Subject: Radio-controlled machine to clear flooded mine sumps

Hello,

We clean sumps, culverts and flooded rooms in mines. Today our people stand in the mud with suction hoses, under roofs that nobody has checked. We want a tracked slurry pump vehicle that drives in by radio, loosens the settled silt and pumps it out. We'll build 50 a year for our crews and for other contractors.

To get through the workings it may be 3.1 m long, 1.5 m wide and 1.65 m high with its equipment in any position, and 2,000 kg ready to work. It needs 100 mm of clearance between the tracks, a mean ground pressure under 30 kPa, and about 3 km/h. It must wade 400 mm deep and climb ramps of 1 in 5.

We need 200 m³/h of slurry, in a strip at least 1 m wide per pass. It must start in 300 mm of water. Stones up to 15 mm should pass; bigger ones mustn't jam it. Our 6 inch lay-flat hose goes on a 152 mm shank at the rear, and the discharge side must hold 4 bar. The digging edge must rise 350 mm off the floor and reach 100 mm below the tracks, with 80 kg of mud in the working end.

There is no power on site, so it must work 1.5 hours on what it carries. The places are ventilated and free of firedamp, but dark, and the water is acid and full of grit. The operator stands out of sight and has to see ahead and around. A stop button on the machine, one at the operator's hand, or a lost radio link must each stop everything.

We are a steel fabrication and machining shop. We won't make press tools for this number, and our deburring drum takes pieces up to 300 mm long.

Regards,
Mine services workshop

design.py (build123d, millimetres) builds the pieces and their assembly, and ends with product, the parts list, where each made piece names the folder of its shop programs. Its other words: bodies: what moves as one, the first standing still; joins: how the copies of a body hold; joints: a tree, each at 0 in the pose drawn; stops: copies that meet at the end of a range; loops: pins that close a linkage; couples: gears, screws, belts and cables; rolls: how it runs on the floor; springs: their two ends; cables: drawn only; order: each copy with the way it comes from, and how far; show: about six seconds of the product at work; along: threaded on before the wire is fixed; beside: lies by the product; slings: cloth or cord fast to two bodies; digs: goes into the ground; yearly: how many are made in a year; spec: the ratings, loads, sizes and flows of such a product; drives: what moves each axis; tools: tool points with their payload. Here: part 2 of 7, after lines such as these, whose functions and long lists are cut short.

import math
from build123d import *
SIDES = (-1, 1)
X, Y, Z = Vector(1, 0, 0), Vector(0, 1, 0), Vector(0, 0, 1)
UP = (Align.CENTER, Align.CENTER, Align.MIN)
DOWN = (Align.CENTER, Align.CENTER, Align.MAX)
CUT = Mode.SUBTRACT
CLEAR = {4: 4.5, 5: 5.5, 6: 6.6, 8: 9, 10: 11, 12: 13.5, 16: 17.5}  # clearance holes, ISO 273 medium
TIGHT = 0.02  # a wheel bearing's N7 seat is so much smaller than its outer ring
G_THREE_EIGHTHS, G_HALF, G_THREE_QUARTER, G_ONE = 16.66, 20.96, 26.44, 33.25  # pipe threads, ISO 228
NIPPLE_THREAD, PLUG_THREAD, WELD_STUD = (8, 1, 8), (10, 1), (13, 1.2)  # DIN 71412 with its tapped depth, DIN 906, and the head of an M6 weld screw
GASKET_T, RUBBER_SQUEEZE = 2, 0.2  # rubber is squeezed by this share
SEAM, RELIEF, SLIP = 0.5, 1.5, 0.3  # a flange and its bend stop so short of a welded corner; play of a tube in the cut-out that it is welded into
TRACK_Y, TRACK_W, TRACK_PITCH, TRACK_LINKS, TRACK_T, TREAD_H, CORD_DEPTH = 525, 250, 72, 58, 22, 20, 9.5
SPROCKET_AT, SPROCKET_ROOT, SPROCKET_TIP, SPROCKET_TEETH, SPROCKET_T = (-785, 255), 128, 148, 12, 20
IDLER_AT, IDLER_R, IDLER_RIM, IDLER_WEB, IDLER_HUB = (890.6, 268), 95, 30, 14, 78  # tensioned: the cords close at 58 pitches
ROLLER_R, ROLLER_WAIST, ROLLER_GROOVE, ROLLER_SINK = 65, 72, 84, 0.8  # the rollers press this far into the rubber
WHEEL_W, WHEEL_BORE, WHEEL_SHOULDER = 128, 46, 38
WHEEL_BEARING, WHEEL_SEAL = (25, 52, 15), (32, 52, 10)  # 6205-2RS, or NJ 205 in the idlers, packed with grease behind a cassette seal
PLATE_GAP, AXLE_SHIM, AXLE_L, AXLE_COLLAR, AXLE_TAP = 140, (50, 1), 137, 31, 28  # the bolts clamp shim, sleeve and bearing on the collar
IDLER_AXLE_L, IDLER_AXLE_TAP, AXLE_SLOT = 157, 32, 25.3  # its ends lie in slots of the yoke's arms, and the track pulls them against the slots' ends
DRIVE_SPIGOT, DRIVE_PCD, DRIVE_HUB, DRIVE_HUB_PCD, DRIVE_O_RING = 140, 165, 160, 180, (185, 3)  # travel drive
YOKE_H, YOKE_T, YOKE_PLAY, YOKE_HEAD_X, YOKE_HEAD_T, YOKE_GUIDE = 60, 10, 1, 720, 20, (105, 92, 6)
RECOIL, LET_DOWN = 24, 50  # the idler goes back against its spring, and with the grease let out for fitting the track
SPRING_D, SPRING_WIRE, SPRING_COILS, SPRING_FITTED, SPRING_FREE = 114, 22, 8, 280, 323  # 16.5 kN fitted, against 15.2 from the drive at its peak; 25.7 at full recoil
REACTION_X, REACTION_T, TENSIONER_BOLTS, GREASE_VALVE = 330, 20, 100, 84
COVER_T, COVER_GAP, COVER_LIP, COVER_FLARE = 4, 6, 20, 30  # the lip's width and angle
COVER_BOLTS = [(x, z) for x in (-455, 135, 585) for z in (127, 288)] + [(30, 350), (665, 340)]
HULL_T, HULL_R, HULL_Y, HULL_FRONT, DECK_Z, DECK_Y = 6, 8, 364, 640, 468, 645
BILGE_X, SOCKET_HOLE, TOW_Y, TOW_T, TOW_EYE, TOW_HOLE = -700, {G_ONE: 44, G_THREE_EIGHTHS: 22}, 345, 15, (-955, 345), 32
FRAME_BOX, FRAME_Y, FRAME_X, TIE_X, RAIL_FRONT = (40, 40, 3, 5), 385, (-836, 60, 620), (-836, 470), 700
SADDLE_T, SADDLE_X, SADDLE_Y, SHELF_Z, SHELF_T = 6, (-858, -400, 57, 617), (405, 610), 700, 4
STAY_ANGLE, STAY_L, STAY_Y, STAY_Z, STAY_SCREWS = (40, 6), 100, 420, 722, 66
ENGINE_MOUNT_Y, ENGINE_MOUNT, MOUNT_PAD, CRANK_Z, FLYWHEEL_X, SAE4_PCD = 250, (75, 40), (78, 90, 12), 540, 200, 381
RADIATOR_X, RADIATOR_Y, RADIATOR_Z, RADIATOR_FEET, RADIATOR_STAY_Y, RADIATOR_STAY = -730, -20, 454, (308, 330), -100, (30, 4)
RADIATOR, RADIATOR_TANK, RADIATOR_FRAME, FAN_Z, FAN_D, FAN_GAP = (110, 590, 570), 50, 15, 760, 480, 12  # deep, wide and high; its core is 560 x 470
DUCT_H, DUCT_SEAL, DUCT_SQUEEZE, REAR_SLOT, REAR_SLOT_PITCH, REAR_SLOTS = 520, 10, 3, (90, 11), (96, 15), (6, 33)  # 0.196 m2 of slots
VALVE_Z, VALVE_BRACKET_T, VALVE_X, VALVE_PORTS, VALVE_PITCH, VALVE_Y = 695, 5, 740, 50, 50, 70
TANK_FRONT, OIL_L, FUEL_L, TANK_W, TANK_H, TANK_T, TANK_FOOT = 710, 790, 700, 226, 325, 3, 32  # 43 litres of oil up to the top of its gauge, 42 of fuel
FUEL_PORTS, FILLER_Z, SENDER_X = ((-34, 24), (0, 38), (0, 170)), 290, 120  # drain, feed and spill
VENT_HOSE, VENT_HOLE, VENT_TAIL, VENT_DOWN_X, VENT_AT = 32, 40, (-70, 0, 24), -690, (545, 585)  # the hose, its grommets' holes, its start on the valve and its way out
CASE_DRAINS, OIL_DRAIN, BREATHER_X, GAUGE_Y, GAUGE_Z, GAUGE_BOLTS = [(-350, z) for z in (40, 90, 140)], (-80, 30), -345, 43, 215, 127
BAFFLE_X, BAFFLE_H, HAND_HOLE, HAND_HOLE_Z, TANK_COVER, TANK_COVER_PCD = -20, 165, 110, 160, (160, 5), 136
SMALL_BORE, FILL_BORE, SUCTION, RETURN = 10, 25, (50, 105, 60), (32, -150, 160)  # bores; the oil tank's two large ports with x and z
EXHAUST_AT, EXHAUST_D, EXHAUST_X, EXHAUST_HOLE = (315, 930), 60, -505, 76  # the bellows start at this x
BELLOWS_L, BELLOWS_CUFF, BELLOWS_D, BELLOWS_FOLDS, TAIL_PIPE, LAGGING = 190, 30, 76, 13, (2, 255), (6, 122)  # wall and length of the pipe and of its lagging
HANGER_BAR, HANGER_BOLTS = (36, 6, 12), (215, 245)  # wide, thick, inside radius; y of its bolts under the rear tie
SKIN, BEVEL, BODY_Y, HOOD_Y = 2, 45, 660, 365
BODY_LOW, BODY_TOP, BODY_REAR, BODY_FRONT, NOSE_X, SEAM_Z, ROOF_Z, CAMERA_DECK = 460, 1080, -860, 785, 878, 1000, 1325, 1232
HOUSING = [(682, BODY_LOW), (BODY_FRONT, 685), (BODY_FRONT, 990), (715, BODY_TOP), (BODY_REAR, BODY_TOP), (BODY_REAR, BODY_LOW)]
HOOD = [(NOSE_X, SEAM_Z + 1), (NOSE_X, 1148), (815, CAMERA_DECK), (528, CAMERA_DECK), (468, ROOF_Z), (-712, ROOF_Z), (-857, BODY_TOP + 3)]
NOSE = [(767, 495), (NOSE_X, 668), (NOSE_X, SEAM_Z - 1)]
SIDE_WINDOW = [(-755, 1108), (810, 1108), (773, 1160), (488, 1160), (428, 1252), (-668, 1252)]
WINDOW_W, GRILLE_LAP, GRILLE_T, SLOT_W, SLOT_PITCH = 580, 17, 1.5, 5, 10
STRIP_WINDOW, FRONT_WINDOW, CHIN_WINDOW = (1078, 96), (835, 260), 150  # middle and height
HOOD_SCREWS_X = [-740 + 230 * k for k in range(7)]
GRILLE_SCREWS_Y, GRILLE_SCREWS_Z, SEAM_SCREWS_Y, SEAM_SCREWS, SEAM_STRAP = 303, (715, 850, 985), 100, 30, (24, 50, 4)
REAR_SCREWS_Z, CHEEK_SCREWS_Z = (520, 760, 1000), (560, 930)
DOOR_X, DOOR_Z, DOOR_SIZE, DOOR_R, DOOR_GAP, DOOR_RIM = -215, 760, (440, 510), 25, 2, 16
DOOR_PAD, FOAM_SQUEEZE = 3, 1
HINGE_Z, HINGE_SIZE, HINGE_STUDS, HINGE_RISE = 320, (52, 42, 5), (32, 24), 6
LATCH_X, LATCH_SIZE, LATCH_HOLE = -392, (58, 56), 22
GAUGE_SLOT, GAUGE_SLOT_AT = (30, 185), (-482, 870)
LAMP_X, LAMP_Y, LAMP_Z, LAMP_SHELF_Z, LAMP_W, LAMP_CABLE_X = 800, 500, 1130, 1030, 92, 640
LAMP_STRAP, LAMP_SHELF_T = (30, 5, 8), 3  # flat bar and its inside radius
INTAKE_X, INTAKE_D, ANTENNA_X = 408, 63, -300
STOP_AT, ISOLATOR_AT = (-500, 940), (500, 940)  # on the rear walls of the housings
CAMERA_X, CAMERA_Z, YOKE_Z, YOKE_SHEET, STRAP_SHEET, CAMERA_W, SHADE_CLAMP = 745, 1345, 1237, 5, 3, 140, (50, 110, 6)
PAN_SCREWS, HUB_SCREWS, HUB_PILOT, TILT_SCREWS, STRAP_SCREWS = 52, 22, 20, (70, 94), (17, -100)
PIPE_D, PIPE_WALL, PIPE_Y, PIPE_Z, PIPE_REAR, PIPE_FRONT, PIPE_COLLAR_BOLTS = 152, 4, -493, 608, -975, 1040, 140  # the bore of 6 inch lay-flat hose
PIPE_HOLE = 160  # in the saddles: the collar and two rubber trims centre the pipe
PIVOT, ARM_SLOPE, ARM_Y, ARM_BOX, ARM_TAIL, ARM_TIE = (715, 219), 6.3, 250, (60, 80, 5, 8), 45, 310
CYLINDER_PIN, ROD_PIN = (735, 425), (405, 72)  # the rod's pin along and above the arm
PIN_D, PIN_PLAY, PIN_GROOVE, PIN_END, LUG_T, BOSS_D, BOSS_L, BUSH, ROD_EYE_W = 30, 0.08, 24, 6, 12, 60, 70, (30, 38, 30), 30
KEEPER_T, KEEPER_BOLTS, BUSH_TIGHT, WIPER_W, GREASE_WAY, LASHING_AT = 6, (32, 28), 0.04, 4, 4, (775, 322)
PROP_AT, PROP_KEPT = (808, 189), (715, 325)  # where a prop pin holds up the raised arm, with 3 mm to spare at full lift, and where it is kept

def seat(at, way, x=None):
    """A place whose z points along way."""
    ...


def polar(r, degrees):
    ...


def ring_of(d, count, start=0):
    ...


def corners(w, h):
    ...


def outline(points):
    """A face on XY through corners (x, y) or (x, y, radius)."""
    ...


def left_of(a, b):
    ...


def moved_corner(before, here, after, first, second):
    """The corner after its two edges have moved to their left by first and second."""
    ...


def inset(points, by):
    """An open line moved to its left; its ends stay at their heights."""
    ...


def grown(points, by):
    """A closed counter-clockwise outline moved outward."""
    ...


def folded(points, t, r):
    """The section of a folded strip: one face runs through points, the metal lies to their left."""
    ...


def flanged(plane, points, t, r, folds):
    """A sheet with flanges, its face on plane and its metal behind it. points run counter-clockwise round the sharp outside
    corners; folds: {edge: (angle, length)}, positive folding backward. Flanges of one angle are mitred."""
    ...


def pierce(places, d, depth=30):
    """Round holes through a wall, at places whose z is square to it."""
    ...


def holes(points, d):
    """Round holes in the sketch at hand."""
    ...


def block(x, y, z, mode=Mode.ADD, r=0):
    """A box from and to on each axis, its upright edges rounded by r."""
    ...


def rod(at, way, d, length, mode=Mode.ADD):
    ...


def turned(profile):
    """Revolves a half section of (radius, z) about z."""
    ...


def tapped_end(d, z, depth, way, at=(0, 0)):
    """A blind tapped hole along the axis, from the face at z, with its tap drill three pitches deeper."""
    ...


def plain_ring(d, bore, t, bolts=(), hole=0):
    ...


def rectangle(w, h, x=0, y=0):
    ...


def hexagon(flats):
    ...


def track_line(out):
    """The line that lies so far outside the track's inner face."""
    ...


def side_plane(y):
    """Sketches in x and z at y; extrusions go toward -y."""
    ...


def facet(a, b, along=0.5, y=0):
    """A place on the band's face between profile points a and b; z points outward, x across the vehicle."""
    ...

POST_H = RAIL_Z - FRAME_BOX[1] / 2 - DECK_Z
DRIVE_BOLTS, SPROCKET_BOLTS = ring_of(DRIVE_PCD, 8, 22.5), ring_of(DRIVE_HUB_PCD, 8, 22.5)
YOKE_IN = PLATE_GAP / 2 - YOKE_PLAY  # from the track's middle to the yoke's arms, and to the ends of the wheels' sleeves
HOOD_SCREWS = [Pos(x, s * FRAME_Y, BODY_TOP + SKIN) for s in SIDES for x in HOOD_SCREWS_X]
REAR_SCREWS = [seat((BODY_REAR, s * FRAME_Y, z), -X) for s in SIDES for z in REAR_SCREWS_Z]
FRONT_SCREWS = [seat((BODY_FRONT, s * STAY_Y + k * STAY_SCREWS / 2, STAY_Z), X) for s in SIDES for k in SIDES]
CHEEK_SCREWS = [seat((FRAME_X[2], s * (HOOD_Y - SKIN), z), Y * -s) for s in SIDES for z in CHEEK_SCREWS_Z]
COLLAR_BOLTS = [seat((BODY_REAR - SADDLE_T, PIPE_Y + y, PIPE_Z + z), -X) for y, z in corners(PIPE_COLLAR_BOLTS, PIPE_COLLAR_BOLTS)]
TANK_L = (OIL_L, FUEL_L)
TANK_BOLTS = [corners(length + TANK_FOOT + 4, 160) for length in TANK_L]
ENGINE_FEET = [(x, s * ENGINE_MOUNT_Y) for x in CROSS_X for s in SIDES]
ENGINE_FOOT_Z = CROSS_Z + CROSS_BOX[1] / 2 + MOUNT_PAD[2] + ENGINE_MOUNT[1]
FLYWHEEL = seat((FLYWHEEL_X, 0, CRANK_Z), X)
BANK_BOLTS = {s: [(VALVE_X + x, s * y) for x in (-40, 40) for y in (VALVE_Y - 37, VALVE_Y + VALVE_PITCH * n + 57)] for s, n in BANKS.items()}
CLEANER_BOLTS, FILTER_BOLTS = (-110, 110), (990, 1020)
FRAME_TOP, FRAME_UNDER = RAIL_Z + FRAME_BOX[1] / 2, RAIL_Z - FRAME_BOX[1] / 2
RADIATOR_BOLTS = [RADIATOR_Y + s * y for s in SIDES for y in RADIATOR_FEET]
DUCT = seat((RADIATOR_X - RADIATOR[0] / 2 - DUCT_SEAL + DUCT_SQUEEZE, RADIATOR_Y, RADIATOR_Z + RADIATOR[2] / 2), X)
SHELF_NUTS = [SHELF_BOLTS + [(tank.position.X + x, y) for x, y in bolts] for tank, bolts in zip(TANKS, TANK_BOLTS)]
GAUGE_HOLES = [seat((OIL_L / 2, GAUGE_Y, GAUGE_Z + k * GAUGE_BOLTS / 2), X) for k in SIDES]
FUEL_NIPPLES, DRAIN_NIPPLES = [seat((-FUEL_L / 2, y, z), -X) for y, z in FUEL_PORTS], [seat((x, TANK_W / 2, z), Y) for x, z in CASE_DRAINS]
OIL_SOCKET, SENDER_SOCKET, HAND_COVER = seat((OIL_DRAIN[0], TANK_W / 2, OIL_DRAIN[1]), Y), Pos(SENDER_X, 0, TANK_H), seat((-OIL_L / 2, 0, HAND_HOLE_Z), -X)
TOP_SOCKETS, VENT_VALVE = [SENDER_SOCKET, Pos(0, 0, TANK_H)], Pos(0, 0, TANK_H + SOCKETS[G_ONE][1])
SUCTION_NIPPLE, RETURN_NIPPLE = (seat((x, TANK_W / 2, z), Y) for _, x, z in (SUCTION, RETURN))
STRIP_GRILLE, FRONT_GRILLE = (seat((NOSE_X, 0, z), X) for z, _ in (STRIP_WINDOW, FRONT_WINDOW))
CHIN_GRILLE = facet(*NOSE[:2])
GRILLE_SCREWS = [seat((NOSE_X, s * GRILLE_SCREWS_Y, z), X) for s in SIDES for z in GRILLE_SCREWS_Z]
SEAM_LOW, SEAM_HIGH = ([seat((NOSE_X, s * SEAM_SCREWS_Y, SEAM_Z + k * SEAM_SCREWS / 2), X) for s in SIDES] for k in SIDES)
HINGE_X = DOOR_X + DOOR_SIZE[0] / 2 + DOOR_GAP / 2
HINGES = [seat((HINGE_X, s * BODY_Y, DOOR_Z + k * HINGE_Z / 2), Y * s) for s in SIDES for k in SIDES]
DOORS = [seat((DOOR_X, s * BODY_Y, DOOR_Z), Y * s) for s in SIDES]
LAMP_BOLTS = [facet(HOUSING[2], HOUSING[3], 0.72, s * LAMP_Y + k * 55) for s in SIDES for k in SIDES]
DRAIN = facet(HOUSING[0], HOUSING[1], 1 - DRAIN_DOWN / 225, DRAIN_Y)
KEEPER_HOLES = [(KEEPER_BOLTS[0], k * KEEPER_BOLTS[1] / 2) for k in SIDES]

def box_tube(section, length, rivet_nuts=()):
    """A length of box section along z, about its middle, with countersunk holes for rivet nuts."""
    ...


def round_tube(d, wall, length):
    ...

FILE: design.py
def make_hinge_lug():
    with BuildPart() as lug:
        with BuildSketch(Plane.XZ):
            add(outline([(HULL_FRONT, 208), (PIVOT[0] - 30, PIVOT[1] - 45, 20), (PROP_AT[0] + 42, PROP_AT[1] - 38, 34), (CYLINDER_PIN[0] + 44, CYLINDER_PIN[1] + 40, 38), (HULL_FRONT, CYLINDER_PIN[1] + 40)]))
            holes([PIVOT, CYLINDER_PIN, PROP_KEPT], PIN_D)
            holes([PROP_AT], PIN_D + 1)
            holes([LASHING_AT], TOW_HOLE)
            holes([(x - a, z + b) for x, z in (PIVOT, CYLINDER_PIN, PROP_AT, PROP_KEPT) for a, b in KEEPER_HOLES], 8)
        extrude(amount=LUG_T / 2, both=True)
    return lug.part


def post_tube(heights, way):
    return box_tube(FRAME_BOX, POST_H, [seat(way * FRAME_BOX[0] / 2 + Z * (z - DECK_Z - POST_H / 2), way) for z in heights])


def make_rear_post():
    return post_tube(REAR_SCREWS_Z, -X)


def make_middle_post():
    return post_tube(FILTER_BOLTS, Y)


def make_front_post():
    return post_tube(CHEEK_SCREWS_Z, Y)


RAIL_X, RAIL_L = (RAIL_FRONT + FRAME_X[0] - FRAME_BOX[0] / 2) / 2, RAIL_FRONT - FRAME_X[0] + FRAME_BOX[0] / 2


def make_frame_rail():
    return box_tube(FRAME_BOX, RAIL_L, [seat((0, FRAME_BOX[1] / 2, x - RAIL_X), Y) for x in HOOD_SCREWS_X])


def make_rear_tie():
    return box_tube(FRAME_BOX, 2 * HOOD_Y, [seat((0, -FRAME_BOX[1] / 2, -y), -Y) for y in (RADIATOR_STAY_Y, *HANGER_BOLTS)])


def make_front_tie():
    return box_tube(FRAME_BOX, 2 * HOOD_Y, [seat((0, FRAME_BOX[1] / 2, -y), Y) for y in CLEANER_BOLTS])


def make_radiator_bearer():
    return box_tube(FRAME_BOX, 2 * HULL_Y, [seat((0, FRAME_BOX[1] / 2, -y), Y) for y in RADIATOR_BOLTS])


def make_radiator_stay():
    span = RADIATOR_X - TIE_X[0]
    with BuildPart() as stay:
        with BuildSketch():
            SlotCenterToCenter(span, RADIATOR_STAY[0])
            holes([(-span / 2, 0)], CLEAR[6])
            with Locations((span / 2, 0)):
                SlotCenterToCenter(4, CLEAR[6], mode=CUT)
        extrude(amount=-RADIATOR_STAY[1])
    return stay.part


def make_saddle():
    """Carries the shelf, and on the right the through pipe."""
    with BuildPart() as saddle:
        with BuildSketch():
            add(outline([(SADDLE_Y[0], DECK_Z), (SADDLE_Y[1], DECK_Z), (SADDLE_Y[1], SHELF_Z - SHELF_T), (SADDLE_Y[0], SHELF_Z - SHELF_T)]))
            holes([(-PIPE_Y, PIPE_Z)], PIPE_HOLE)
            holes([(y - PIPE_Y, z + PIPE_Z) for y, z in corners(PIPE_COLLAR_BOLTS, PIPE_COLLAR_BOLTS)], 6)
        extrude(amount=SADDLE_T / 2, both=True)
    return saddle.part


def make_shelf():
    rear, front, half = BODY_REAR + 2 * SKIN, BODY_FRONT - 15, TRACK_Y - SADDLE_Y[0]
    with BuildPart() as shelf:
        with BuildSketch():
            add(outline([(rear, -half), (front, -half), (front, half - 45, 5), (front - 45, half - 5, 5), (rear + 35, half - 5, 5), (rear, half - 40, 5)]))
            holes(sorted({*SHELF_NUTS[0], *SHELF_NUTS[1]}), CLEAR[8])
            holes([(VENT_DOWN_X, VENT_AT[0] - TRACK_Y)], VENT_HOLE)
        extrude(amount=SHELF_T / 2, both=True)
    return shelf.part


def make_housing_stay():
    leg, t = STAY_ANGLE
    with BuildPart() as stay:
        with BuildSketch():
            add(outline([(0, 0), (leg, 0), (leg, t), (t, t), (t, leg), (0, leg)]))
        extrude(amount=STAY_L / 2, both=True)
        pierce([seat((0, STAY_Z - SHELF_Z, k * STAY_SCREWS / 2), X) for k in SIDES], 6)
    return stay.part


def make_valve_bracket():
    x = HULL_FRONT - HULL_T - VALVE_BRACKET_T
    with BuildPart() as bracket:
        with BuildSketch(Plane.XZ):
            add(folded([(VALVE_X + 75, VALVE_Z), (x, VALVE_Z), (x, 435)], VALVE_BRACKET_T, 6))
        extrude(amount=300, both=True)
        pierce([Pos(*p, VALVE_Z) for s in SIDES for p in BANK_BOLTS[s]], CLEAR[8])
    return bracket.part


# ---- Running gear ----

def wheel_bore():
    """The half section of the bore of a roller or idler, from the top down: N7 seats for bearings and seals."""
    half, r = WHEEL_W / 2, (WHEEL_BEARING[1] - TIGHT) / 2
    upper = [(r + 1, half), (r, half - 1), (r, WHEEL_SHOULDER), (WHEEL_BORE / 2, WHEEL_SHOULDER)]
    return upper + [(x, -z) for x, z in upper[::-1]]


def make_roller():
    half, groove = WHEEL_W / 2, ROLLER_GROOVE / 2
    lower = [(ROLLER_R - 2, -half), (ROLLER_R, 2 - half), (ROLLER_R, -groove), (ROLLER_WAIST / 2, -groove)]
    with BuildPart() as roller:
        turned(lower + [(x, -z) for x, z in lower[::-1]] + wheel_bore())
    return roller.part


def idler_face():
    """One face of the idler as cast, from the hub's end to the rim, with its draft."""
    return [(IDLER_HUB / 2 - 1, WHEEL_W / 2), (IDLER_HUB / 2 + 1, IDLER_WEB / 2, 6), (IDLER_R - 20, IDLER_WEB / 2, 4), (IDLER_R - 17, IDLER_RIM / 2), (IDLER_R, IDLER_RIM / 2)]


def make_idler():
    with BuildPart() as idler:
        turned([(p[0], -p[1], *p[2:]) for p in idler_face()] + idler_face()[::-1] + wheel_bore())
    return idler.part


def axle_profile(length):
    r, half = WHEEL_BEARING[0] / 2, length / 2
    return [(r - 1, half), (r, half - 1), (r, WHEEL_SHOULDER), (AXLE_COLLAR / 2, WHEEL_SHOULDER)]


def fixed_axle(length, tap):
    profile = axle_profile(length)
    with BuildPart() as axle:
        turned([(0, length / 2), *profile, *[(r, -z) for r, z in profile[::-1]], (0, -length / 2)])
        for way in SIDES:
            tapped_end(12, way * length / 2, tap, -way)
    return axle.part


def make_wheel_axle():
    return fixed_axle(AXLE_L, AXLE_TAP)


def make_idler_axle():
    """It carries the track's pull into the yoke by its ends, 54 MPa at full recoil; its bolts only keep it in the slots."""
    return fixed_axle(IDLER_AXLE_L, IDLER_AXLE_TAP)


SLEEVE_L, SLEEVE_BORE = YOKE_IN - WHEEL_SHOULDER - WHEEL_BEARING[2], WHEEL_BEARING[0] + 0.05


def make_seal_sleeve():
    r = WHEEL_SEAL[0] / 2
    with BuildPart() as sleeve:
        turned([(SLEEVE_BORE / 2, 0), (r, 0), (r, SLEEVE_L - 1), (r - 0.6, SLEEVE_L), (SLEEVE_BORE / 2, SLEEVE_L)])
    return sleeve.part


def make_axle_shim():
    """Slid in after the roller; thinner or thicker ones suit the gap as welded."""
    return plain_ring(AXLE_SHIM[0], CLEAR[12], AXLE_SHIM[1])


def make_yoke_arm():
    with BuildPart() as arm:
        with BuildSketch(Plane.XZ):
            back, half = YOKE_HEAD_X - IDLER_AT[0], YOKE_H / 2 - 0.4
            add(outline([(back, -half), (35, -half, 8), (35, half, 8), (back, half)]))
            with Locations((YOKE_H - WHEEL_BEARING[0] / 2, 0)):  # open to the front
                SlotOverall(2 * YOKE_H, AXLE_SLOT, mode=CUT)
        extrude(amount=YOKE_T / 2, both=True)
    return arm.part


def make_yoke_guide():
    """Welded by its ends to an arm. It laps over the prongs of the track plate and takes the idler's side load."""
    length, high, t = YOKE_GUIDE
    with BuildPart() as guide:
        with BuildSketch(Plane.XZ):
            with Locations((25 - length / 2, 0)):
                RectangleRounded(length, high, 8)
            holes([(0, 0)], CLEAR[12])
        extrude(amount=t / 2, both=True)
    return guide.part


def make_yoke_head():
    with BuildPart() as head:
        with BuildSketch():
            RectangleRounded(2 * YOKE_IN, SPRING_D + 2, 5)
            holes([(0, 0)], 22)
        extrude(amount=YOKE_HEAD_T)
    return head.part


def make_recoil_spring():
    return round_tube(SPRING_D, SPRING_WIRE, SPRING_FITTED)


def make_track_sprocket():
    root, tip = SPROCKET_ROOT, SPROCKET_TIP
    with BuildPart() as sprocket:
        with BuildSketch():
            Circle(root)
            with PolarLocations(0, SPROCKET_TEETH):
                add(outline([(root - 3, -18), (tip, -8, 5), (tip, 8, 5), (root - 3, 18)]))
            holes([(0, 0)], DRIVE_HUB)
            holes(SPROCKET_BOLTS, CLEAR[10])
        extrude(amount=SPROCKET_T)
    return sprocket.part


def make_track_cover_right():
    """Its lower edge and both ramps are flared outward to a lip, which runs out in the round ends."""
    rim, lip = track_line(-COVER_GAP), polar(COVER_LIP, COVER_FLARE)[0]
    rear, ground, front = [edge for edge in rim if edge.geom_type == GeomType.LINE][:3]
    meet = lambda a, b: tuple(Axis(a @ 0, a % 0).intersect(Axis(b @ 0, b % 0)))[:2]
    knees = inset([tuple(rear @ 0)[:2], meet(rear, ground), meet(ground, front), tuple(front @ 1)[:2]], lip)[1:3]
    ends = [(rear @ 0, -(rear % 0), SPROCKET_ROOT - COVER_GAP, -1), (front @ 1, front % 0, IDLER_R - COVER_GAP, 1)]  # where each ramp meets its round end
    beyond = lambda run, up: [tuple(at + way * (run + math.sqrt(r ** 2 - (r - lip) ** 2)) + Z.cross(way) * (k * (lip + up)))[:2] for at, way, r, k in ends]
    fold, taper, far = beyond(0, 0), beyond(lip / 2, lip), beyond(IDLER_R, 0)
    root = inset([far[0], *knees, far[1]], 2 * COVER_T * math.tan(math.radians(COVER_FLARE / 2)))
    with BuildPart() as cover:
        with BuildSketch(Plane.XZ):
            add(Face(Wire(rim)))
            add(outline([*root, (root[-1][0], 0), (root[0][0], 0)]), mode=CUT)
        extrude(amount=-COVER_T)
        add(flanged(Plane.XZ, [fold[0], *knees, fold[1], *taper[::-1]], COVER_T, COVER_T, {k: (-COVER_FLARE, COVER_LIP) for k in range(3)}))
        pierce([seat((x, 0, z), Y) for x, z in COVER_BOLTS], CLEAR[10])
    return cover.part


def make_track_cover_left():
    return mirror(make_track_cover_right(), Plane.XZ)


def along_track(shift):
    """A place at each pitch on the track's inner face: x along it, y inward."""
    edges, places = track_line(CORD_DEPTH), []
    for k in range(TRACK_LINKS):
        s = (k + shift) * TRACK_PITCH
        for edge in edges:
            if s <= edge.length:
                break
            s -= edge.length
        way = edge.tangent_at(s / edge.length)
        places.append(Pos(edge.position_at(s / edge.length)) * Rot(0, 0, math.degrees(math.atan2(way.Y, way.X))) * Pos(0, CORD_DEPTH))
    return places


def make_rubber_track():
    """Drawn flat on XY: staggered tread bars outside, two rows of guide lugs inside, a hole for each sprocket tooth."""
    tread = outline([(-22, 4 - TRACK_T), (-15, -TRACK_T - TREAD_H), (15, -TRACK_T - TREAD_H), (22, 4 - TRACK_T)])
    lug = outline([(-16, -3), (16, -3), (8, 24), (-8, 24)])
    gap = outline(rectangle(42, 2 * TRACK_T, 0, -TRACK_T / 2))
    with BuildPart() as track:
        with BuildSketch():
            add(Face(Wire(track_line(TRACK_T)), [Wire(track_line(0))]))
        extrude(amount=TRACK_W / 2, both=True)
        extrude([gap.moved(p * Pos(0, 0, -13)) for p in along_track(0)], 26, dir=Z, mode=CUT)
        extrude([tread.moved(p * Pos(0, 0, z)) for shift, z in ((0.25, 14), (0.75, -TRACK_W / 2)) for p in along_track(shift)], TRACK_W / 2 - 14, dir=Z)
        extrude([lug.moved(p * Pos(0, 0, z)) for z in (17, -36) for p in along_track(0.5)], 19, dir=Z)
        split(bisect_by=Plane.XZ, keep=Keep.BOTTOM)  # the bars that come round the end rollers lie flat on the floor
    return track.part


def make_travel_drive_case():
    """z = 0 seats on the inner track plate, with an O-ring outside the blind bolt holes; the piston motor and its valve block reach into the hull."""
    bore, cord = DRIVE_O_RING
    with BuildPart() as case:
        turned([(0, -120), (62, -120), (66, -60), (66, -14), (DRIVE_SPIGOT / 2 - 0.03, -10), (DRIVE_SPIGOT / 2 - 0.03, 0), (100, 0), (100, 22), (78, 26), (78, 40), (50, 40), (50, 110), (0, 110)])
        block((-45, 45), (-45, 45), (-165, -120), r=8)
        revolve(outline(rectangle(1.4 * cord, 1.56 * cord, (bore + cord) / 2)).moved(Plane.XZ.location), Axis.Z, mode=CUT)
        pierce([Pos(*p, 0) for p in DRIVE_BOLTS], 10, 38)
    return case.part


def make_travel_drive_hub():
    flange = PLATE_GAP / 2 - SPROCKET_T / 2
    with BuildPart() as hub:
        turned([(50.05, 40.1), (80, 40.1), (80, flange - 16), (100, flange - 16), (100, flange), (DRIVE_HUB / 2 - 0.03, flange), (DRIVE_HUB / 2 - 0.03, flange + 22), (76, flange + 26), (76, 130), (70, 136), (0, 136), (0, 110.1), (50.05, 110.1)])
        pierce([Pos(*p, flange - 8) for p in SPROCKET_BOLTS], 10, 16)
    return hub.part


SPINDLE_END = 46


def make_grease_tensioner():
    """z = 0 on the reaction plate: piston, grease cylinder with the spring's seat and recoil stop, and M20 spindle."""
    head = YOKE_HEAD_X - REACTION_X
    spring, mouth = head - SPRING_FITTED, 20 + LET_DOWN
    with BuildPart() as tensioner:
        turned([(0, 0), (22, 0), (22, mouth), (32, mouth), (32, spring - 14), (SPRING_D / 2, spring - 14), (SPRING_D / 2, spring), (32, spring), (32, spring + 60), (20, spring + 70),
                (20, head - RECOIL), (10, head - RECOIL), (10, head + SPINDLE_END), (0, head + SPINDLE_END)])
        with BuildSketch():
            SlotCenterToCenter(TENSIONER_BOLTS, 24)
            Circle(30)
            holes([(k * TENSIONER_BOLTS / 2, 0) for k in SIDES], 10)
        extrude(amount=12)
        rod((0, 0, GREASE_VALVE), X, 12, 48)
    return tensioner.part


# ---- Body ----

def band(points, y0, y1):
    extrude(folded(points, SKIN, SKIN).moved(side_plane(y0).location), y1 - y0, dir=Y)


def window(place, w, h, depth=SKIN + 2, r=3):
    extrude(outline([(*p, r) for p in rectangle(w, h)]).moved(place * Pos(0, 0, 1)), depth, dir=-Plane(place).z_dir, mode=CUT)


BEVEL_FOLD = (45, BEVEL * math.sqrt(2) - SKIN * math.sqrt(0.5) - 0.05)  # ends on the band's inner corner, which leaves a vee for the weld


def make_housing_panel_right():
    with BuildPart() as panel:
        add(flanged(side_plane(-BODY_Y), inset(HOUSING, BEVEL), SKIN, SKIN, {**{k: BEVEL_FOLD for k in range(5)}, 5: (90, 30)}))
        window(DOORS[0], DOOR_SIZE[0] + 2 * DOOR_GAP, DOOR_SIZE[1] + 2 * DOOR_GAP, r=DOOR_R + DOOR_GAP)
        pierce([hinge * Pos(HINGE_STUDS[0] / 2, k * HINGE_STUDS[1] / 2) for hinge in HINGES[:2] for k in SIDES], CLEAR[5])
    return panel.part


def make_housing_panel_left():
    return mirror(make_housing_panel_right(), Plane.XZ)

def housing_band(side):
    """Front, top and rear of a side housing in one strip."""
    with BuildPart() as housing:
        band([(HULL_FRONT + 2, BODY_LOW), *HOUSING], *sorted((side * (HOOD_Y + SEAM), side * (BODY_Y - BEVEL))))
        pierce(HOOD_SCREWS + REAR_SCREWS + FRONT_SCREWS + LAMP_BOLTS, CLEAR[6])
        pierce([Pos(LAMP_CABLE_X, side * LAMP_Y, BODY_TOP)], 14)
        pierce([seat((BODY_REAR, *(STOP_AT if side < 0 else ISOLATOR_AT)), X)], 22.5)
        if side < 0:
            window(seat((BODY_FRONT, *GAUGE_SLOT_AT), X), *GAUGE_SLOT)
            pierce([seat((BODY_REAR, PIPE_Y, PIPE_Z), X)], PIPE_HOLE + 2)
            pierce(COLLAR_BOLTS, CLEAR[6])
            slope = Plane(facet(HOUSING[0], HOUSING[1], (PIPE_Z - BODY_LOW) / (HOUSING[1][1] - BODY_LOW), PIPE_Y))
            with BuildSketch(slope.offset(1)):  # the pipe passes the slope at a slant
                Ellipse(PIPE_HOLE / 2 + 2.5, (PIPE_HOLE / 2 + 2.5) / slope.z_dir.X)
            extrude(amount=-SKIN - 4, mode=CUT)
            window(seat((BODY_FRONT, PIPE_Y, HOUSING[1][1]), X), 68, 16, depth=12)  # relief where the hole crosses the bend
        else:
            pierce([DRAIN], 20.5)
            pierce([seat((BODY_REAR, *VENT_AT), X)], VENT_HOLE)
    return housing.part


def make_housing_band_right():
    return housing_band(-1)


def make_housing_band_left():
    return housing_band(1)


def make_hood_roof():
    with BuildPart() as roof:
        band(HOOD, BEVEL - HOOD_Y, HOOD_Y - BEVEL)
        window(STRIP_GRILLE, WINDOW_W, STRIP_WINDOW[1])
        pierce(SEAM_HIGH, CLEAR[5])
        pierce([Pos(INTAKE_X, 0, ROOF_Z)], INTAKE_D + 4)
        pierce([Pos(ANTENNA_X, 0, ROOF_Z)], 16.5)
        pierce([Pos(CAMERA_X, 0, CAMERA_DECK)], 48)
        pierce([Pos(CAMERA_X + x, y, CAMERA_DECK) for x, y in corners(PAN_SCREWS, PAN_SCREWS)], CLEAR[5])
    return roof.part


def make_hood_side_right():
    edge, relief = inset(HOOD, BEVEL), RAIL_FRONT - 8
    rear = moved_corner(edge[-2], edge[-1], (0, edge[-1][1]), 0, -3)
    points = [*edge[:-1], rear, (relief, BODY_TOP), (relief, BODY_TOP + 10), (relief + 6, BODY_TOP + 10), (relief + 6, SEAM_Z + 1)]
    folds = {**{k: BEVEL_FOLD for k in range(6)}, 3: (45, 0), 6: (-90, FRAME_BOX[0])}  # the bevel of the step is a piece of its own
    with BuildPart() as side:
        add(flanged(side_plane(-HOOD_Y), points, SKIN, SKIN, folds))
        with BuildSketch(side_plane(SKIN - HOOD_Y)):
            add(outline([(*p, 3) for p in SIDE_WINDOW]))
        extrude(amount=SKIN, mode=CUT)
        pierce(HOOD_SCREWS, CLEAR[6])
    return side.part


def make_hood_side_left():
    return mirror(make_hood_side_right(), Plane.XZ)


def step_bevel(side):
    """The place of the flat facet between the hood's side and its step: x up the step, y toward the roof."""
    low, high = inset(HOOD, BEVEL)[3:5]
    up, out = Vector(high[0] - low[0], 0, high[1] - low[1]).normalized(), -left_of(low, high)
    return seat(Vector(low[0], side * HOOD_Y, low[1]) - (Vector(out.X, side, out.Y).normalized()) * (SKIN / 2), up.cross(Vector(out.X, -side, out.Y)), up)


def make_step_facet():
    low, high = inset(HOOD, BEVEL)[3:5]
    length, width = math.dist(low, high), BEVEL * math.sqrt(2)
    shear = (Vector(*HOOD[3]) - Vector(*low)).dot((Vector(*high) - Vector(*low)).normalized()) / width
    with BuildPart() as plate:
        with BuildSketch():
            add(outline([(x + shear * y, y) for x, y in rectangle(length - 1.8, width - 1.2, length / 2 - 0.45, width / 2 - 0.85)]))
        extrude(amount=SKIN / 2, both=True)
    return plate.part


def make_nose_front():
    with BuildPart() as nose:
        band([(HULL_FRONT + 2, NOSE[0][1]), *NOSE], BEVEL - HOOD_Y, HOOD_Y - BEVEL)
        window(FRONT_GRILLE, WINDOW_W, FRONT_WINDOW[1])
        window(CHIN_GRILLE, WINDOW_W, CHIN_WINDOW)
        pierce(GRILLE_SCREWS + SEAM_LOW, CLEAR[5])
    return nose.part


def make_nose_cheek_right():
    rear = FRAME_X[2] - FRAME_BOX[0] / 2
    with BuildPart() as cheek:
        add(flanged(side_plane(-HOOD_Y), [*inset(NOSE, BEVEL), (rear, NOSE[2][1]), (rear, NOSE[0][1])], SKIN, SKIN, {0: BEVEL_FOLD, 1: BEVEL_FOLD}))
        pierce(CHEEK_SCREWS, CLEAR[6])
    return cheek.part


def make_nose_cheek_left():
    return mirror(make_nose_cheek_right(), Plane.XZ)


def slots(rows):
    """Air slots in the sketch at hand: rows of (height, from, to), broken by bridges."""
    cuts = []
    for z, start, end in rows:
        count = max(1, round((end - start) / 140))
        span = (end - start + 6) / count
        cuts += [outline(rectangle(span - 6, SLOT_W, start + span * (k + 0.5) - 3, z)) for k in range(count)]
    add(cuts, mode=CUT)


def slot_rows(height):
    count = int(height / SLOT_PITCH) - 1
    return [(k - (count - 1) / 2) * SLOT_PITCH for k in range(count)]


def make_rear_panel():
    """Slotted inside the radiator's duct; its shoulders pass under the housings' bends."""
    shoulder = BODY_TOP - 3 * SKIN
    with BuildPart() as panel:
        with BuildSketch(Plane.YZ.offset(BODY_REAR + SKIN)):
            add(outline([(*p, 4) for p in rectangle(2 * SADDLE_Y[0] - 2, shoulder - DECK_Z, 0, (shoulder + DECK_Z) / 2)]))
            add(outline([(*p, 2) for p in rectangle(2 * HOOD_Y - 2, 14, 0, shoulder)]))
            with Locations((RADIATOR_Y, DUCT.position.Z)):
                with GridLocations(*REAR_SLOT_PITCH, *REAR_SLOTS):
                    Rectangle(*REAR_SLOT, mode=CUT)
            holes([EXHAUST_AT], EXHAUST_HOLE)
        extrude(amount=SKIN)
        pierce(REAR_SCREWS, CLEAR[6])
    return panel.part


def make_air_duct():
    """Welded by its walls to the rear panel and sealed on the radiator, so that no hot air comes round to the fan again."""
    depth = DUCT.position.X - BODY_REAR - 2 * SKIN
    with BuildPart() as duct:
        add(flanged(Plane.XY, rectangle(RADIATOR[1], DUCT_H), SKIN, SKIN, {k: (90, depth) for k in range(4)}))
        window(Pos(0, 0, 0), RADIATOR[1] - 2 * RADIATOR_FRAME, RADIATOR[2] - 2 * RADIATOR_TANK)
    return duct.part


def make_duct_seal():
    w, h = RADIATOR[1] - 4 * SKIN, DUCT_H - 4 * SKIN
    with BuildPart() as seal:
        with BuildSketch():
            Rectangle(w, h)
            Rectangle(w - 2 * DUCT_SEAL, h - 2 * DUCT_SEAL, mode=CUT)
        extrude(amount=DUCT_SEAL)
    return seal.part


def grille(height, screws=()):
    """With an ear for each screw; y points down."""
    with BuildPart() as screen:
        with BuildSketch():
            RectangleRounded(WINDOW_W + 2 * GRILLE_LAP, height + 2 * GRILLE_LAP, 4)
            for screw in screws:
                with Locations(screw):
                    Circle(9)
                    Circle(CLEAR[5] / 2, mode=CUT)
            slots([(z, 8 - WINDOW_W / 2, WINDOW_W / 2 - 8) for z in slot_rows(height)])
        extrude(amount=GRILLE_T)
    return screen.part


def make_strip_grille():
    return grille(STRIP_WINDOW[1], [(p.position.Y, STRIP_WINDOW[0] - p.position.Z) for p in SEAM_HIGH])


def make_front_grille():
    return grille(FRONT_WINDOW[1], [(p.position.Y, FRONT_WINDOW[0] - p.position.Z) for p in GRILLE_SCREWS + SEAM_LOW])


def make_chin_grille():
    return grille(CHIN_WINDOW)


def make_seam_strap():
    """Ties the hood's front to the nose."""
    with BuildPart() as strap:
        with BuildSketch():
            RectangleRounded(*SEAM_STRAP[:2], 5)
            holes([(0, k * SEAM_SCREWS / 2) for k in SIDES], 5)
        extrude(amount=SEAM_STRAP[2])
    return strap.part


def make_side_grille():
    low, step, top = SIDE_WINDOW[0][1], SIDE_WINDOW[2][1], SIDE_WINDOW[4][1]
    edge = lambda a, b, z: a[0] + (b[0] - a[0]) * (z - a[1]) / (b[1] - a[1])
    rows = [(z, edge(SIDE_WINDOW[0], SIDE_WINDOW[5], z) + 10, edge(*(SIDE_WINDOW[1:3] if z < step - 5 else SIDE_WINDOW[3:5]), z) - 10) for z in (h + (low + top) / 2 for h in slot_rows(top - low))]
    with BuildPart() as screen:
        with BuildSketch(Plane.XZ):
            add(outline([(min(x, NOSE_X - BEVEL - 6), z, 3) for x, z in grown(SIDE_WINDOW, GRILLE_LAP)]))
            slots(rows)
        extrude(amount=GRILLE_T / 2, both=True)
    return screen.part


def make_gauge_pane():
    with BuildPart() as pane:
        with BuildSketch():
            RectangleRounded(GAUGE_SLOT[0] + 24, GAUGE_SLOT[1] + 24, 5)
        extrude(amount=3)
    return pane.part


def make_door():
    """Its folded rims stop short of the round corners, with a relief at each end"""
    w, h = DOOR_SIZE
    with BuildPart() as door:
        add(flanged(Plane.XY, rectangle(w, h), SKIN, SKIN, {k: (90, DOOR_RIM) for k in range(4)}))
        with Locations(*corners(w, h)):
            Box(2 * (DOOR_R + SKIN), 2 * (DOOR_R + SKIN), 2 * DOOR_RIM + SKIN, mode=CUT)
        with BuildSketch():
            RectangleRounded(w, h, DOOR_R)
            Rectangle(w, h - 2 * DOOR_R, mode=CUT)
            Rectangle(w - 2 * DOOR_R, h, mode=CUT)
            RectangleRounded(w - 4 * SKIN, h - 4 * SKIN, DOOR_R - 2 * SKIN)
        extrude(amount=-SKIN)
        pierce([Pos(HINGE_X - DOOR_X - HINGE_STUDS[0] / 2, a * HINGE_Z / 2 + b * HINGE_STUDS[1] / 2) for a in SIDES for b in SIDES], CLEAR[5])
        with Locations((LATCH_X - DOOR_X, 0)):
            Box(LATCH_HOLE + 0.4, LATCH_HOLE + 0.4, 10, mode=CUT)
    return door.part


STRIKE_Z = FOAM_SQUEEZE - DOOR_PAD - DOOR_RIM


def make_door_strike():
    """Welded inside the opening's rear edge: the door's rim shuts on a pad on its lip, and the latch's tongue reaches behind it."""
    with BuildPart() as strike:
        with BuildSketch(Plane.XZ):
            add(folded([(-28, -SKIN), (-5, -SKIN), (-5, STRIKE_Z), (14, STRIKE_Z)][::-1], SKIN, SKIN))
        extrude(amount=60, both=True)
    return strike.part


def make_door_pad():
    with BuildPart() as pad:
        block((0, 14), (-55, 55), (0, DOOR_PAD))
    return pad.part


def hinge_leaf(way):
    w, h, t = HINGE_SIZE
    with BuildPart() as leaf:
        block(sorted((way * 6.2, way * w / 2)), (-h / 2, h / 2), (0, t), r=2)
        for y0, y1 in ([(-h / 2, -h / 6), (h / 6, h / 2)] if way > 0 else [(0.1 - h / 6, h / 6 - 0.1)]):
            rod((0, y0, HINGE_RISE), Y, 11.6, y1 - y0)
            block(sorted((0, way * 9)), (y0, y1), (1, t))
        rod((0, -h / 2, HINGE_RISE), Y, 5 if way > 0 else 5.1, h, Mode.ADD if way > 0 else CUT)
        for k in SIDES:
            rod((way * HINGE_STUDS[0] / 2, k * HINGE_STUDS[1] / 2, 0), -Z, 5, 10)
    return leaf.part


def make_hinge_frame_leaf():
    return hinge_leaf(1)


def make_hinge_door_leaf():
    return hinge_leaf(-1)


def make_latch_body():
    with BuildPart() as latch:
        with BuildSketch():
            RectangleRounded(*LATCH_SIZE, 4)
        extrude(amount=5)
        chamfer(latch.edges().group_by(Axis.Z)[-1], 2)
        block((-LATCH_HOLE / 2, LATCH_HOLE / 2), (-LATCH_HOLE / 2, LATCH_HOLE / 2), (-SKIN, 0))
        rod((0, 0, -SKIN), -Z, 20, -STRIKE_Z - 0.1)
        pierce([Pos(0, 0, 0)], 12.1, 60)
    return latch.part


TONGUE_Z, TONGUE_T, TONGUE_SQUARE = STRIKE_Z - SKIN, 3, 9


def make_latch_spindle():
    with BuildPart() as spindle:
        rod((0, 0, 5.1), Z, 20, 3)
        rod((0, 0, 5.1), -Z, 12, 5.1 - TONGUE_Z)
        block((-TONGUE_SQUARE / 2, TONGUE_SQUARE / 2), (-TONGUE_SQUARE / 2, TONGUE_SQUARE / 2), (TONGUE_Z - TONGUE_T + 0.2, TONGUE_Z), r=1.5)
        rod((0, 0, TONGUE_Z - TONGUE_T), Z, 6, 14, CUT)
        block((-1, 1), (-6, 6), (6, 9), CUT)  # keyhole
    return spindle.part


def make_latch_tongue():
    with BuildPart() as tongue:
        with BuildSketch():
            add(outline([(*p, 6) for p in rectangle(60, 20, -20)]))
            RectangleRounded(TONGUE_SQUARE + 0.2, TONGUE_SQUARE + 0.2, 1, mode=CUT)
        extrude(amount=-TONGUE_T)
    return tongue.part


def make_lamp_shelf():
    foot = Vector(*HOUSING[2]) + (Vector(*HOUSING[3]) - Vector(*HOUSING[2])) * 0.9
    knee = HOUSING[2][0] + (HOUSING[3][0] - HOUSING[2][0]) * (LAMP_SHELF_Z - HOUSING[2][1]) / (BODY_TOP - HOUSING[2][1])
    with BuildPart() as shelf:
        with BuildSketch(Plane.XZ):
            add(folded([(foot.X, foot.Y), (knee, LAMP_SHELF_Z), (LAMP_X + 30, LAMP_SHELF_Z)], LAMP_SHELF_T, LAMP_SHELF_T))
        extrude(amount=70, both=True)
        pierce([Pos(0, -LAMP_Y, 0) * bolt for bolt in LAMP_BOLTS[2:]], CLEAR[6], 12)
        pierce([Pos(LAMP_X, 0, LAMP_SHELF_Z)], CLEAR[8])
    return shelf.part


def make_lamp_strap():
    width, t, r = LAMP_STRAP
    half, rise = LAMP_W / 2 + t, LAMP_Z - LAMP_SHELF_Z - LAMP_SHELF_T
    with BuildPart() as strap:
        with BuildSketch(Plane.YZ):
            add(folded([(-half, rise + width / 2), (-half, 0), (half, 0), (half, rise + width / 2)], t, r))
        extrude(amount=width / 2, both=True)
        pierce([Pos(0, 0, 0)], CLEAR[8])
        pierce([seat((0, 0, rise), Y)], CLEAR[8], 200)
    return strap.part


def make_lamp_body():
    """Along z, the trunnions on x."""
    with BuildPart() as lamp:
        turned([(0, -88), (30, -88, 6), (41, -76), (41, -58), (36, -56), (36, 18), (46, 30), (53, 32), (53, 64, 4), (38, 66), (38, 56), (0, 56)])
        rod((-LAMP_W / 2, 0, 0), X, 26, LAMP_W)
        rod((0, 0, -88), -Z, 18, 16)  # cable gland
        with PolarLocations(53, 6, 30):
            with Locations((0, 0, 48)):
                Cylinder(5, 28)  # bosses of the bezel's screws
        with BuildSketch(Plane.XY.offset(50)):  # the handle that aims it
            add(outline([(*p, 7) for p in rectangle(32, 52, 56)]))
            add(outline([(*p, 2) for p in rectangle(20, 38, 55)]), mode=CUT)
        extrude(amount=8)
        for k in SIDES:
            rod((k * LAMP_W / 2, 0, 0), X * -k, 8, 16, CUT)
    return lamp.part


def make_lamp_glass():
    with BuildPart() as glass:
        turned([(0, 56), (38, 56), (38, 61), (22, 65, 60), (0, 65)])
    return glass.part


# ---- Camera ----

def make_pan_drive_case():
    """z = 0 seats under the hood's deck."""
    with BuildPart() as case:
        block((-38, 38), (-38, 38), (-55, 0), r=10)
        rod((-30, -38, -30), -Y, 42, 80)
        rod((0, 0, 0), -Z, 44.1, 40, CUT)
        pierce([Pos(0, 0, 0)], 16, 120)
        pierce([Pos(*p, 0) for p in corners(PAN_SCREWS, PAN_SCREWS)], 5, 24)
    return case.part


def make_pan_drive_hub():
    top = YOKE_Z - CAMERA_DECK + SKIN
    with BuildPart() as hub:
        turned([(8, -39.9), (22, -39.9), (22, top), (HUB_PILOT / 2 - 0.1, top), (HUB_PILOT / 2 - 0.1, top + YOKE_SHEET + 2, 0.8), (8, top + YOKE_SHEET + 2, 0.8)])
        pierce([Pos(*p, top) for p in corners(HUB_SCREWS, HUB_SCREWS)], 4, 20)
    return hub.part


def make_camera_yoke():
    half = CAMERA_W / 2 + 42
    with BuildPart() as yoke:
        with BuildSketch():
            add(outline([(-20, -half, 5), (20, -half, 5), (50, 0, 30), (50, half, 5), (-50, half, 5), (-50, 0, 30)]))
            holes([(0, 0)], HUB_PILOT)
            holes(corners(HUB_SCREWS, HUB_SCREWS), CLEAR[4])
            holes([(k * TILT_SCREWS[0] / 2, TILT_SCREWS[1]) for k in SIDES], CLEAR[5])
            holes([(k * STRAP_SCREWS[0] / 2, STRAP_SCREWS[1]) for k in SIDES], 5)
        extrude(amount=YOKE_SHEET)
    return yoke.part


def make_camera_strap():
    y, rise = -CAMERA_W / 2 - 5, CAMERA_Z - YOKE_Z - YOKE_SHEET
    with BuildPart() as strap:
        with BuildSketch(Plane.YZ):
            add(folded([(-CAMERA_W / 2 - 41, 0), (y, 0), (y, rise + 17)], STRAP_SHEET, 4))
        extrude(amount=17, both=True)
        pierce([Pos(k * STRAP_SCREWS[0] / 2, STRAP_SCREWS[1], 0) for k in SIDES], CLEAR[5])
        pierce([seat((0, y, rise), Y)], 10.3)
    return strap.part


def make_tilt_drive_case():
    low, y = YOKE_Z + YOKE_SHEET - CAMERA_Z, CAMERA_W / 2 + 7
    with BuildPart() as case:
        with BuildSketch(side_plane(y)):
            add(outline([(-50, low), (50, low), (50, 36, 14), (-50, 36, 14)]))
        extrude(amount=-35)
        rod((0, y, 0), Y, 30.1, 25, CUT)
        pierce([Pos(k * TILT_SCREWS[0] / 2, TILT_SCREWS[1], low) for k in SIDES], 5, 24)
    return case.part


def make_tilt_drive_shaft():
    with BuildPart() as shaft:
        rod((0, CAMERA_W / 2, 0), Y, 30, 31.9)
        block((-7, 7), (CAMERA_W / 2 - 15, CAMERA_W / 2), (-7, 7))
        rod((0, CAMERA_W / 2 - 15, 0), Y, 9, 50, CUT)  # for the camera's lead, from the slip ring
    return shaft.part


CAMERA_LENSES, SHADE_SCREWS = [(95, k * 36, -12) for k in SIDES], [(x - 25, y) for x, y in corners(90, 90)]


def make_camera_body():
    with BuildPart() as camera:
        with BuildSketch(Plane.XZ):
            add(outline([(-100, -28), (-83, -45), (95, -45, 4), (95, 42), (-100, 42)]))
        extrude(amount=CAMERA_W / 2, both=True)
        for at in CAMERA_LENSES:
            rod(at, X, 42, 5)
            rod(Vector(at) + X * 5, -X, 32, 5, CUT)
        block((-7, 7), (CAMERA_W / 2 - 16, CAMERA_W / 2), (-7, 7), CUT)
        rod((0, CAMERA_W / 2, 0), -Y, 12, 30, CUT)  # socket for 24 V and Ethernet
        rod((0, -CAMERA_W / 2, 0), Y, 8, 16, CUT)
        pierce([Pos(*p, 42) for p in SHADE_SCREWS], 4, 20)
    return camera.part


def make_camera_lens():
    with BuildPart() as lens:
        Cylinder(16, 3, align=UP)
    return lens.part


def make_sunshade():
    half = CAMERA_W / 2 + 2 * SKIN
    with BuildPart() as shade:
        with BuildSketch(Plane.YZ.offset(-102)):
            add(folded([(half, -22), (half, SKIN), (-half, SKIN), (-half, -22)], SKIN, SKIN))
        extrude(amount=237)
        with BuildSketch(Plane.XZ):  # the cheeks run out toward the peak
            add(outline([(100, -23), (136, -23), (136, -8), (120, -8)]))
        extrude(amount=half, both=True, mode=CUT)
        pierce([Pos(*p, 0) for p in SHADE_SCREWS], CLEAR[4])
    return shade.part


def make_shade_clamp():
    with BuildPart() as clamp:
        with BuildSketch():
            RectangleRounded(*SHADE_CLAMP[:2], 10)
            holes([(0, y) for _, y in SHADE_SCREWS[:2]], CLEAR[4])
        extrude(amount=SHADE_CLAMP[2])
    return clamp.part


def make_shoulder_screw():
    with BuildPart() as screw:
        turned([(0, -11), (4, -11), (4, 0), (5, 0), (5, 10), (8, 10), (8, 17), (0, 17)])
        with BuildSketch(Plane.XY.offset(17)):
            RegularPolygon(2.5, 6, major_radius=False)
        extrude(amount=-4, mode=CUT)
    return screw.part


# ---- Inside the body ----

def tank_shell(k):
    """Feet, ends and top of the oil tank (0) or the fuel tank (1)."""
    x = TANK_L[k] / 2
    with BuildPart(mode=Mode.PRIVATE) as shell:
        with BuildSketch(Plane.XZ):
            add(folded([(-x - TANK_FOOT, 0), (TANK_T - x, 0), (TANK_T - x, TANK_H - TANK_T), (x - TANK_T, TANK_H - TANK_T), (x - TANK_T, 0), (x + TANK_FOOT, 0)], TANK_T, TANK_T))
        extrude(amount=TANK_W / 2 - TANK_T, both=True)
        pierce([Pos(*p, 0) for p in TANK_BOLTS[k]], CLEAR[8])
        pierce([seat((-x, 0, FILLER_Z), X)], nipple_hole(FILL_BORE))
    return shell.part


def make_tank_shell():
    with BuildPart() as shell:
        add(tank_shell(1))
        pierce(FUEL_NIPPLES, nipple_hole(SMALL_BORE))
        pierce(TOP_SOCKETS, SOCKET_HOLE[G_ONE] + SLIP)
    return shell.part


def make_oil_tank_shell():
    with BuildPart() as shell:
        add(tank_shell(0))
        pierce([Pos(BREATHER_X, 0, TANK_H)], nipple_hole(FILL_BORE))
        pierce(GAUGE_HOLES, CLEAR[10])
        pierce([HAND_COVER], HAND_HOLE)
    return shell.part


def tank_side(length):
    """One side and half of the floor, which lies above the shell's foot bends."""
    y, low = TANK_W / 2, 2 * TANK_T
    with BuildPart(mode=Mode.PRIVATE) as side:
        with BuildSketch(Plane.YZ):
            add(folded([(0, low), (y, low), (y, TANK_H)], TANK_T, TANK_T))
        extrude(amount=length / 2 - TANK_T, both=True)
    return side.part


def make_tank_side():
    return tank_side(FUEL_L)


def make_oil_tank_back():
    return tank_side(OIL_L)


def make_oil_tank_side():
    with BuildPart() as side:
        add(tank_side(OIL_L))
        pierce([SUCTION_NIPPLE], nipple_hole(SUCTION[0]))
        pierce([RETURN_NIPPLE], nipple_hole(RETURN[0]))
        pierce(DRAIN_NIPPLES, nipple_hole(SMALL_BORE))
        pierce([OIL_SOCKET], SOCKET_HOLE[G_THREE_EIGHTHS] + SLIP)
    return side.part


def make_tank_baffle():
    """A weir between return and suction; its corners let the tank drain."""
    y, corner = TANK_W / 2 - TANK_T, 15
    with BuildPart() as baffle:
        with BuildSketch(Plane.YZ):
            add(outline([(corner - y, 0), (y - corner, 0), (y, corner), (y, BAFFLE_H), (-y, BAFFLE_H), (-y, corner)]))
        extrude(amount=TANK_T / 2, both=True)
    return baffle.part


def make_return_diffuser():
    """z = 0 inside the tank's wall; its slots face -x, away from the suction."""
    with BuildPart() as diffuser:
        turned([(30, 0), (32, 0), (32, 170), (0, 170), (0, 168), (30, 168)])
        for k in range(6):
            block((-35, -12), (-35, 35), (14 + 25 * k, 29 + 25 * k), CUT)
    return diffuser.part


def make_tank_cover():
    return plain_ring(TANK_COVER[0], 0, TANK_COVER[1], ring_of(TANK_COVER_PCD, 6), CLEAR[6])


def make_tank_gasket():
    return plain_ring(TANK_COVER[0], HAND_HOLE, GASKET_T, ring_of(TANK_COVER_PCD, 6), WELD_STUD[0] + 0.5)


def make_weld_stud():
    across, high = WELD_STUD
    with BuildPart() as stud:
        turned([(0, 0), (across / 2, 0), (across / 2, high), (3, high), (3, high + 16), (0, high + 16)])
    return stud.part


def make_fuel_sender():
    """z = 0 on its socket: a float rides in the tube."""
    with BuildPart() as sender:
        turned([(0, -305), (14, -305), (14, -16), (G_ONE / 2, -16), (G_ONE / 2, 0), (20, 0), (20, 22, 3), (0, 22)])
        extrude(hexagon(41), 10)
    return sender.part


def make_vent_valve():
    """z = 0 on its socket, in the middle of the tank's top, which a tank filled to 42 litres leaves dry up to 6 degrees.
    Beyond that its float shuts; if a fill overruns, its relief passes 60 l/min at 0.2 bar, half of what the sides bear."""
    with BuildPart() as valve:
        turned([(0, -45), (14, -45), (14, -16), (G_ONE / 2, -16), (G_ONE / 2, 0), (20, 0), (20, 42, 4), (0, 42)])
        extrude(hexagon(41), 8)
        rod(VENT_TAIL, X, FILL_BORE, -VENT_TAIL[0])
    return valve.part


def nipple_hole(bore):
    return bore + 4


def nipple_length(bore):
    return 24 if bore < FILL_BORE else 50


def weld_spigot(bore, high):
    """The end of a weld-on fitting: z = 0 on the tank's wall."""
    r = bore / 2
    turned([(r - 2, -TANK_T), (r + 1.9, -TANK_T), (r + 1.9, 0), (r + 7, 0), (r + 7, 6), (r, 8), (r, high), (r - 2, high)])


def make_tank_nipple(bore):
    with BuildPart() as nipple:
        weld_spigot(bore, nipple_length(bore))
    return nipple.part


def make_fill_coupling():
    """An elbow with a dry-break nose, which points along x to the door."""
    with BuildPart() as coupling:
        weld_spigot(FILL_BORE, 30)
        rod((-18, 0, 44), X, 36, 60)
        extrude(hexagon(41).moved(seat((42, 0, 44), X)), 14, dir=X)
        rod((56, 0, 44), X, 32, 34)
    return coupling.part


def make_breather():
    with BuildPart() as breather:
        weld_spigot(FILL_BORE, 16)
        turned([(0, 16), (23, 16), (23, 38, 5), (0, 38)])
    return breather.part


def make_level_gauge():
    with BuildPart() as gauge:
        with BuildSketch():
            SlotCenterToCenter(GAUGE_BOLTS, 32)
            holes([(k * GAUGE_BOLTS / 2, 0) for k in SIDES], 10.5)
        extrude(amount=15)
        block((-45, 45), (-10, 10), (15, 24), r=6)
    return gauge.part


def make_gauge_screw():
    with BuildPart() as screw:
        add(make_hex_bolt(10, 30))
        rod((0, 0, -30), Z, 4, 24, CUT)
        pierce([seat((0, 0, -8), X)], 3)
    return screw.part


def make_engine_mount():
    d, h = ENGINE_MOUNT
    with BuildPart() as mount:
        turned([(0, -20), (6, -20), (6, 0), (d / 2, 0), (d / 2, h), (6, h), (6, h - 18), (0, h - 18)])
    return mount.part


def make_diesel_engine():
    """Four cylinders in line, the flywheel forward and the fan aft."""
    with BuildPart() as engine:
        block((-480, 80), (-135, 135), (450, 820), r=20)  # crankcase
        block((-280, 70), (-120, 120), (335, 450), r=30)  # sump
        block((-470, 50), (-110, 110), (820, 915), r=15)  # head
        block((-450, 30), (-70, 70), (915, 985), r=35)  # rocker cover
        block((-512, -480), (-150, 120), (470, 800), r=12)  # gear case
        rod((-380, 0, 985), Z, 50, 22)  # oil filler
        rod((80, 0, CRANK_Z), X, 404, FLYWHEEL_X - 80)  # SAE 4 flywheel housing
        rod((-512, 0, CRANK_Z), -X, 150, 40)  # crank pulley
        rod((-512, 0, FAN_Z), -X, 110, 110)  # water pump and fan hub
        for k in range(7):
            with Locations(Pos(-598, 0, FAN_Z) * Rot(360 * k / 7, 0, 0) * Pos(0, 0, FAN_D / 2 - 3) * Rot(0, 0, 28)):
                Box(4, 85, 192, align=DOWN)
        block((-420, -290), (-160, -135), (560, 690), r=6)  # control unit
        rod((-500, -195, 760), X, 130, 150)  # alternator
        rod((-110, 180, 560), X, 100, 195)  # starter
        rod((-200, -130, 620), -Y, 85, 110)  # oil filter
        block((-300, -60), (-185, -135), (700, 800), r=10)  # injection pump
        rod((-430, -130, 870), X, 64, 440)  # inlet manifold
        rod((-430, 135, 860), X, 60, 440)  # exhaust manifold
        rod((-190, 200, 900), X, 130, 150)  # turbocharger
        rod((-40, 200, 900), X, 56, 45)
        for x, y in ENGINE_FEET:
            s = math.copysign(1, y)
            block((x - 35, x + 19), sorted((s * 120, s * 205)), (ENGINE_FOOT_Z, 500))
            block((x - 35, x + 35), sorted((s * 195, y + s * 35)), (ENGINE_FOOT_Z, ENGINE_FOOT_Z + 12), r=8)
        pierce([Pos(*p, ENGINE_FOOT_Z) for p in ENGINE_FEET], CLEAR[12])
        pierce([FLYWHEEL * Pos(*p, 0) for p in ring_of(SAE4_PCD, 6, 0)], 10, 44)
    return engine.part


def make_silencer():
    y, z = EXHAUST_AT
    with BuildPart() as silencer:
        rod((-220, y - 40, z), -X, 170, 280)  # over its lagging
        rod((-190, 230, 910), -X, 56, 40)
        rod((-500, y, z), -X, EXHAUST_D, BELLOWS_CUFF + 5)
        rod((-500, y, z), -X, EXHAUST_D - 4, BELLOWS_CUFF + 5, CUT)
    return silencer.part


def make_exhaust_bellows():
    """From the slit cuff, which its band clamps on the silencer, to the cuff for the tail pipe. It lets the engine move 10 mm each way on its mounts."""
    r, pitch = EXHAUST_D / 2, (BELLOWS_L - 2 * BELLOWS_CUFF) / BELLOWS_FOLDS
    folds = [(radius, BELLOWS_CUFF + pitch * (k + share), *more) for k in range(BELLOWS_FOLDS) for radius, share, *more in ((r + 2, 0.2), (BELLOWS_D / 2, 0.2, 2), (BELLOWS_D / 2, 0.8, 2), (r + 2, 0.8))]
    with BuildPart() as bellows:
        turned([(r, 0), (r + 2, 0), (r + 2, 4), (r + 4, 4), (r + 4, BELLOWS_CUFF - 4), (r + 2, BELLOWS_CUFF - 4), *folds, (r + 2, BELLOWS_L), (r + SLIP / 2, BELLOWS_L),
                (r + SLIP / 2, BELLOWS_L - BELLOWS_CUFF), (r, BELLOWS_L - BELLOWS_CUFF)])
        rod((-22, r + 8, BELLOWS_CUFF / 2), X, 12, 44)  # the band's bolt
    return bellows.part


def make_tail_pipe():
    return round_tube(EXHAUST_D, *TAIL_PIPE)


def make_pipe_lagging():
    """It keeps the tail pipe's heat from the radiator and the duct's seal."""
    return round_tube(EXHAUST_D + 2 * LAGGING[0], *LAGGING)


def make_pipe_hanger():
    """Welded to the tail pipe's side; it holds the pipe in the middle of the rear panel's hole."""
    (width, t, r), side = HANGER_BAR, EXHAUST_AT[0] - EXHAUST_D / 2
    with BuildPart() as hanger:
        with BuildSketch(Plane.YZ):
            add(folded([(side, EXHAUST_AT[1] - width / 2), (side, FRAME_UNDER), (HANGER_BOLTS[0] - 15, FRAME_UNDER)], t, r))
        extrude(amount=width / 2, both=True)
        pierce([Pos(0, y, FRAME_UNDER) for y in HANGER_BOLTS], CLEAR[6])
    return hanger.part
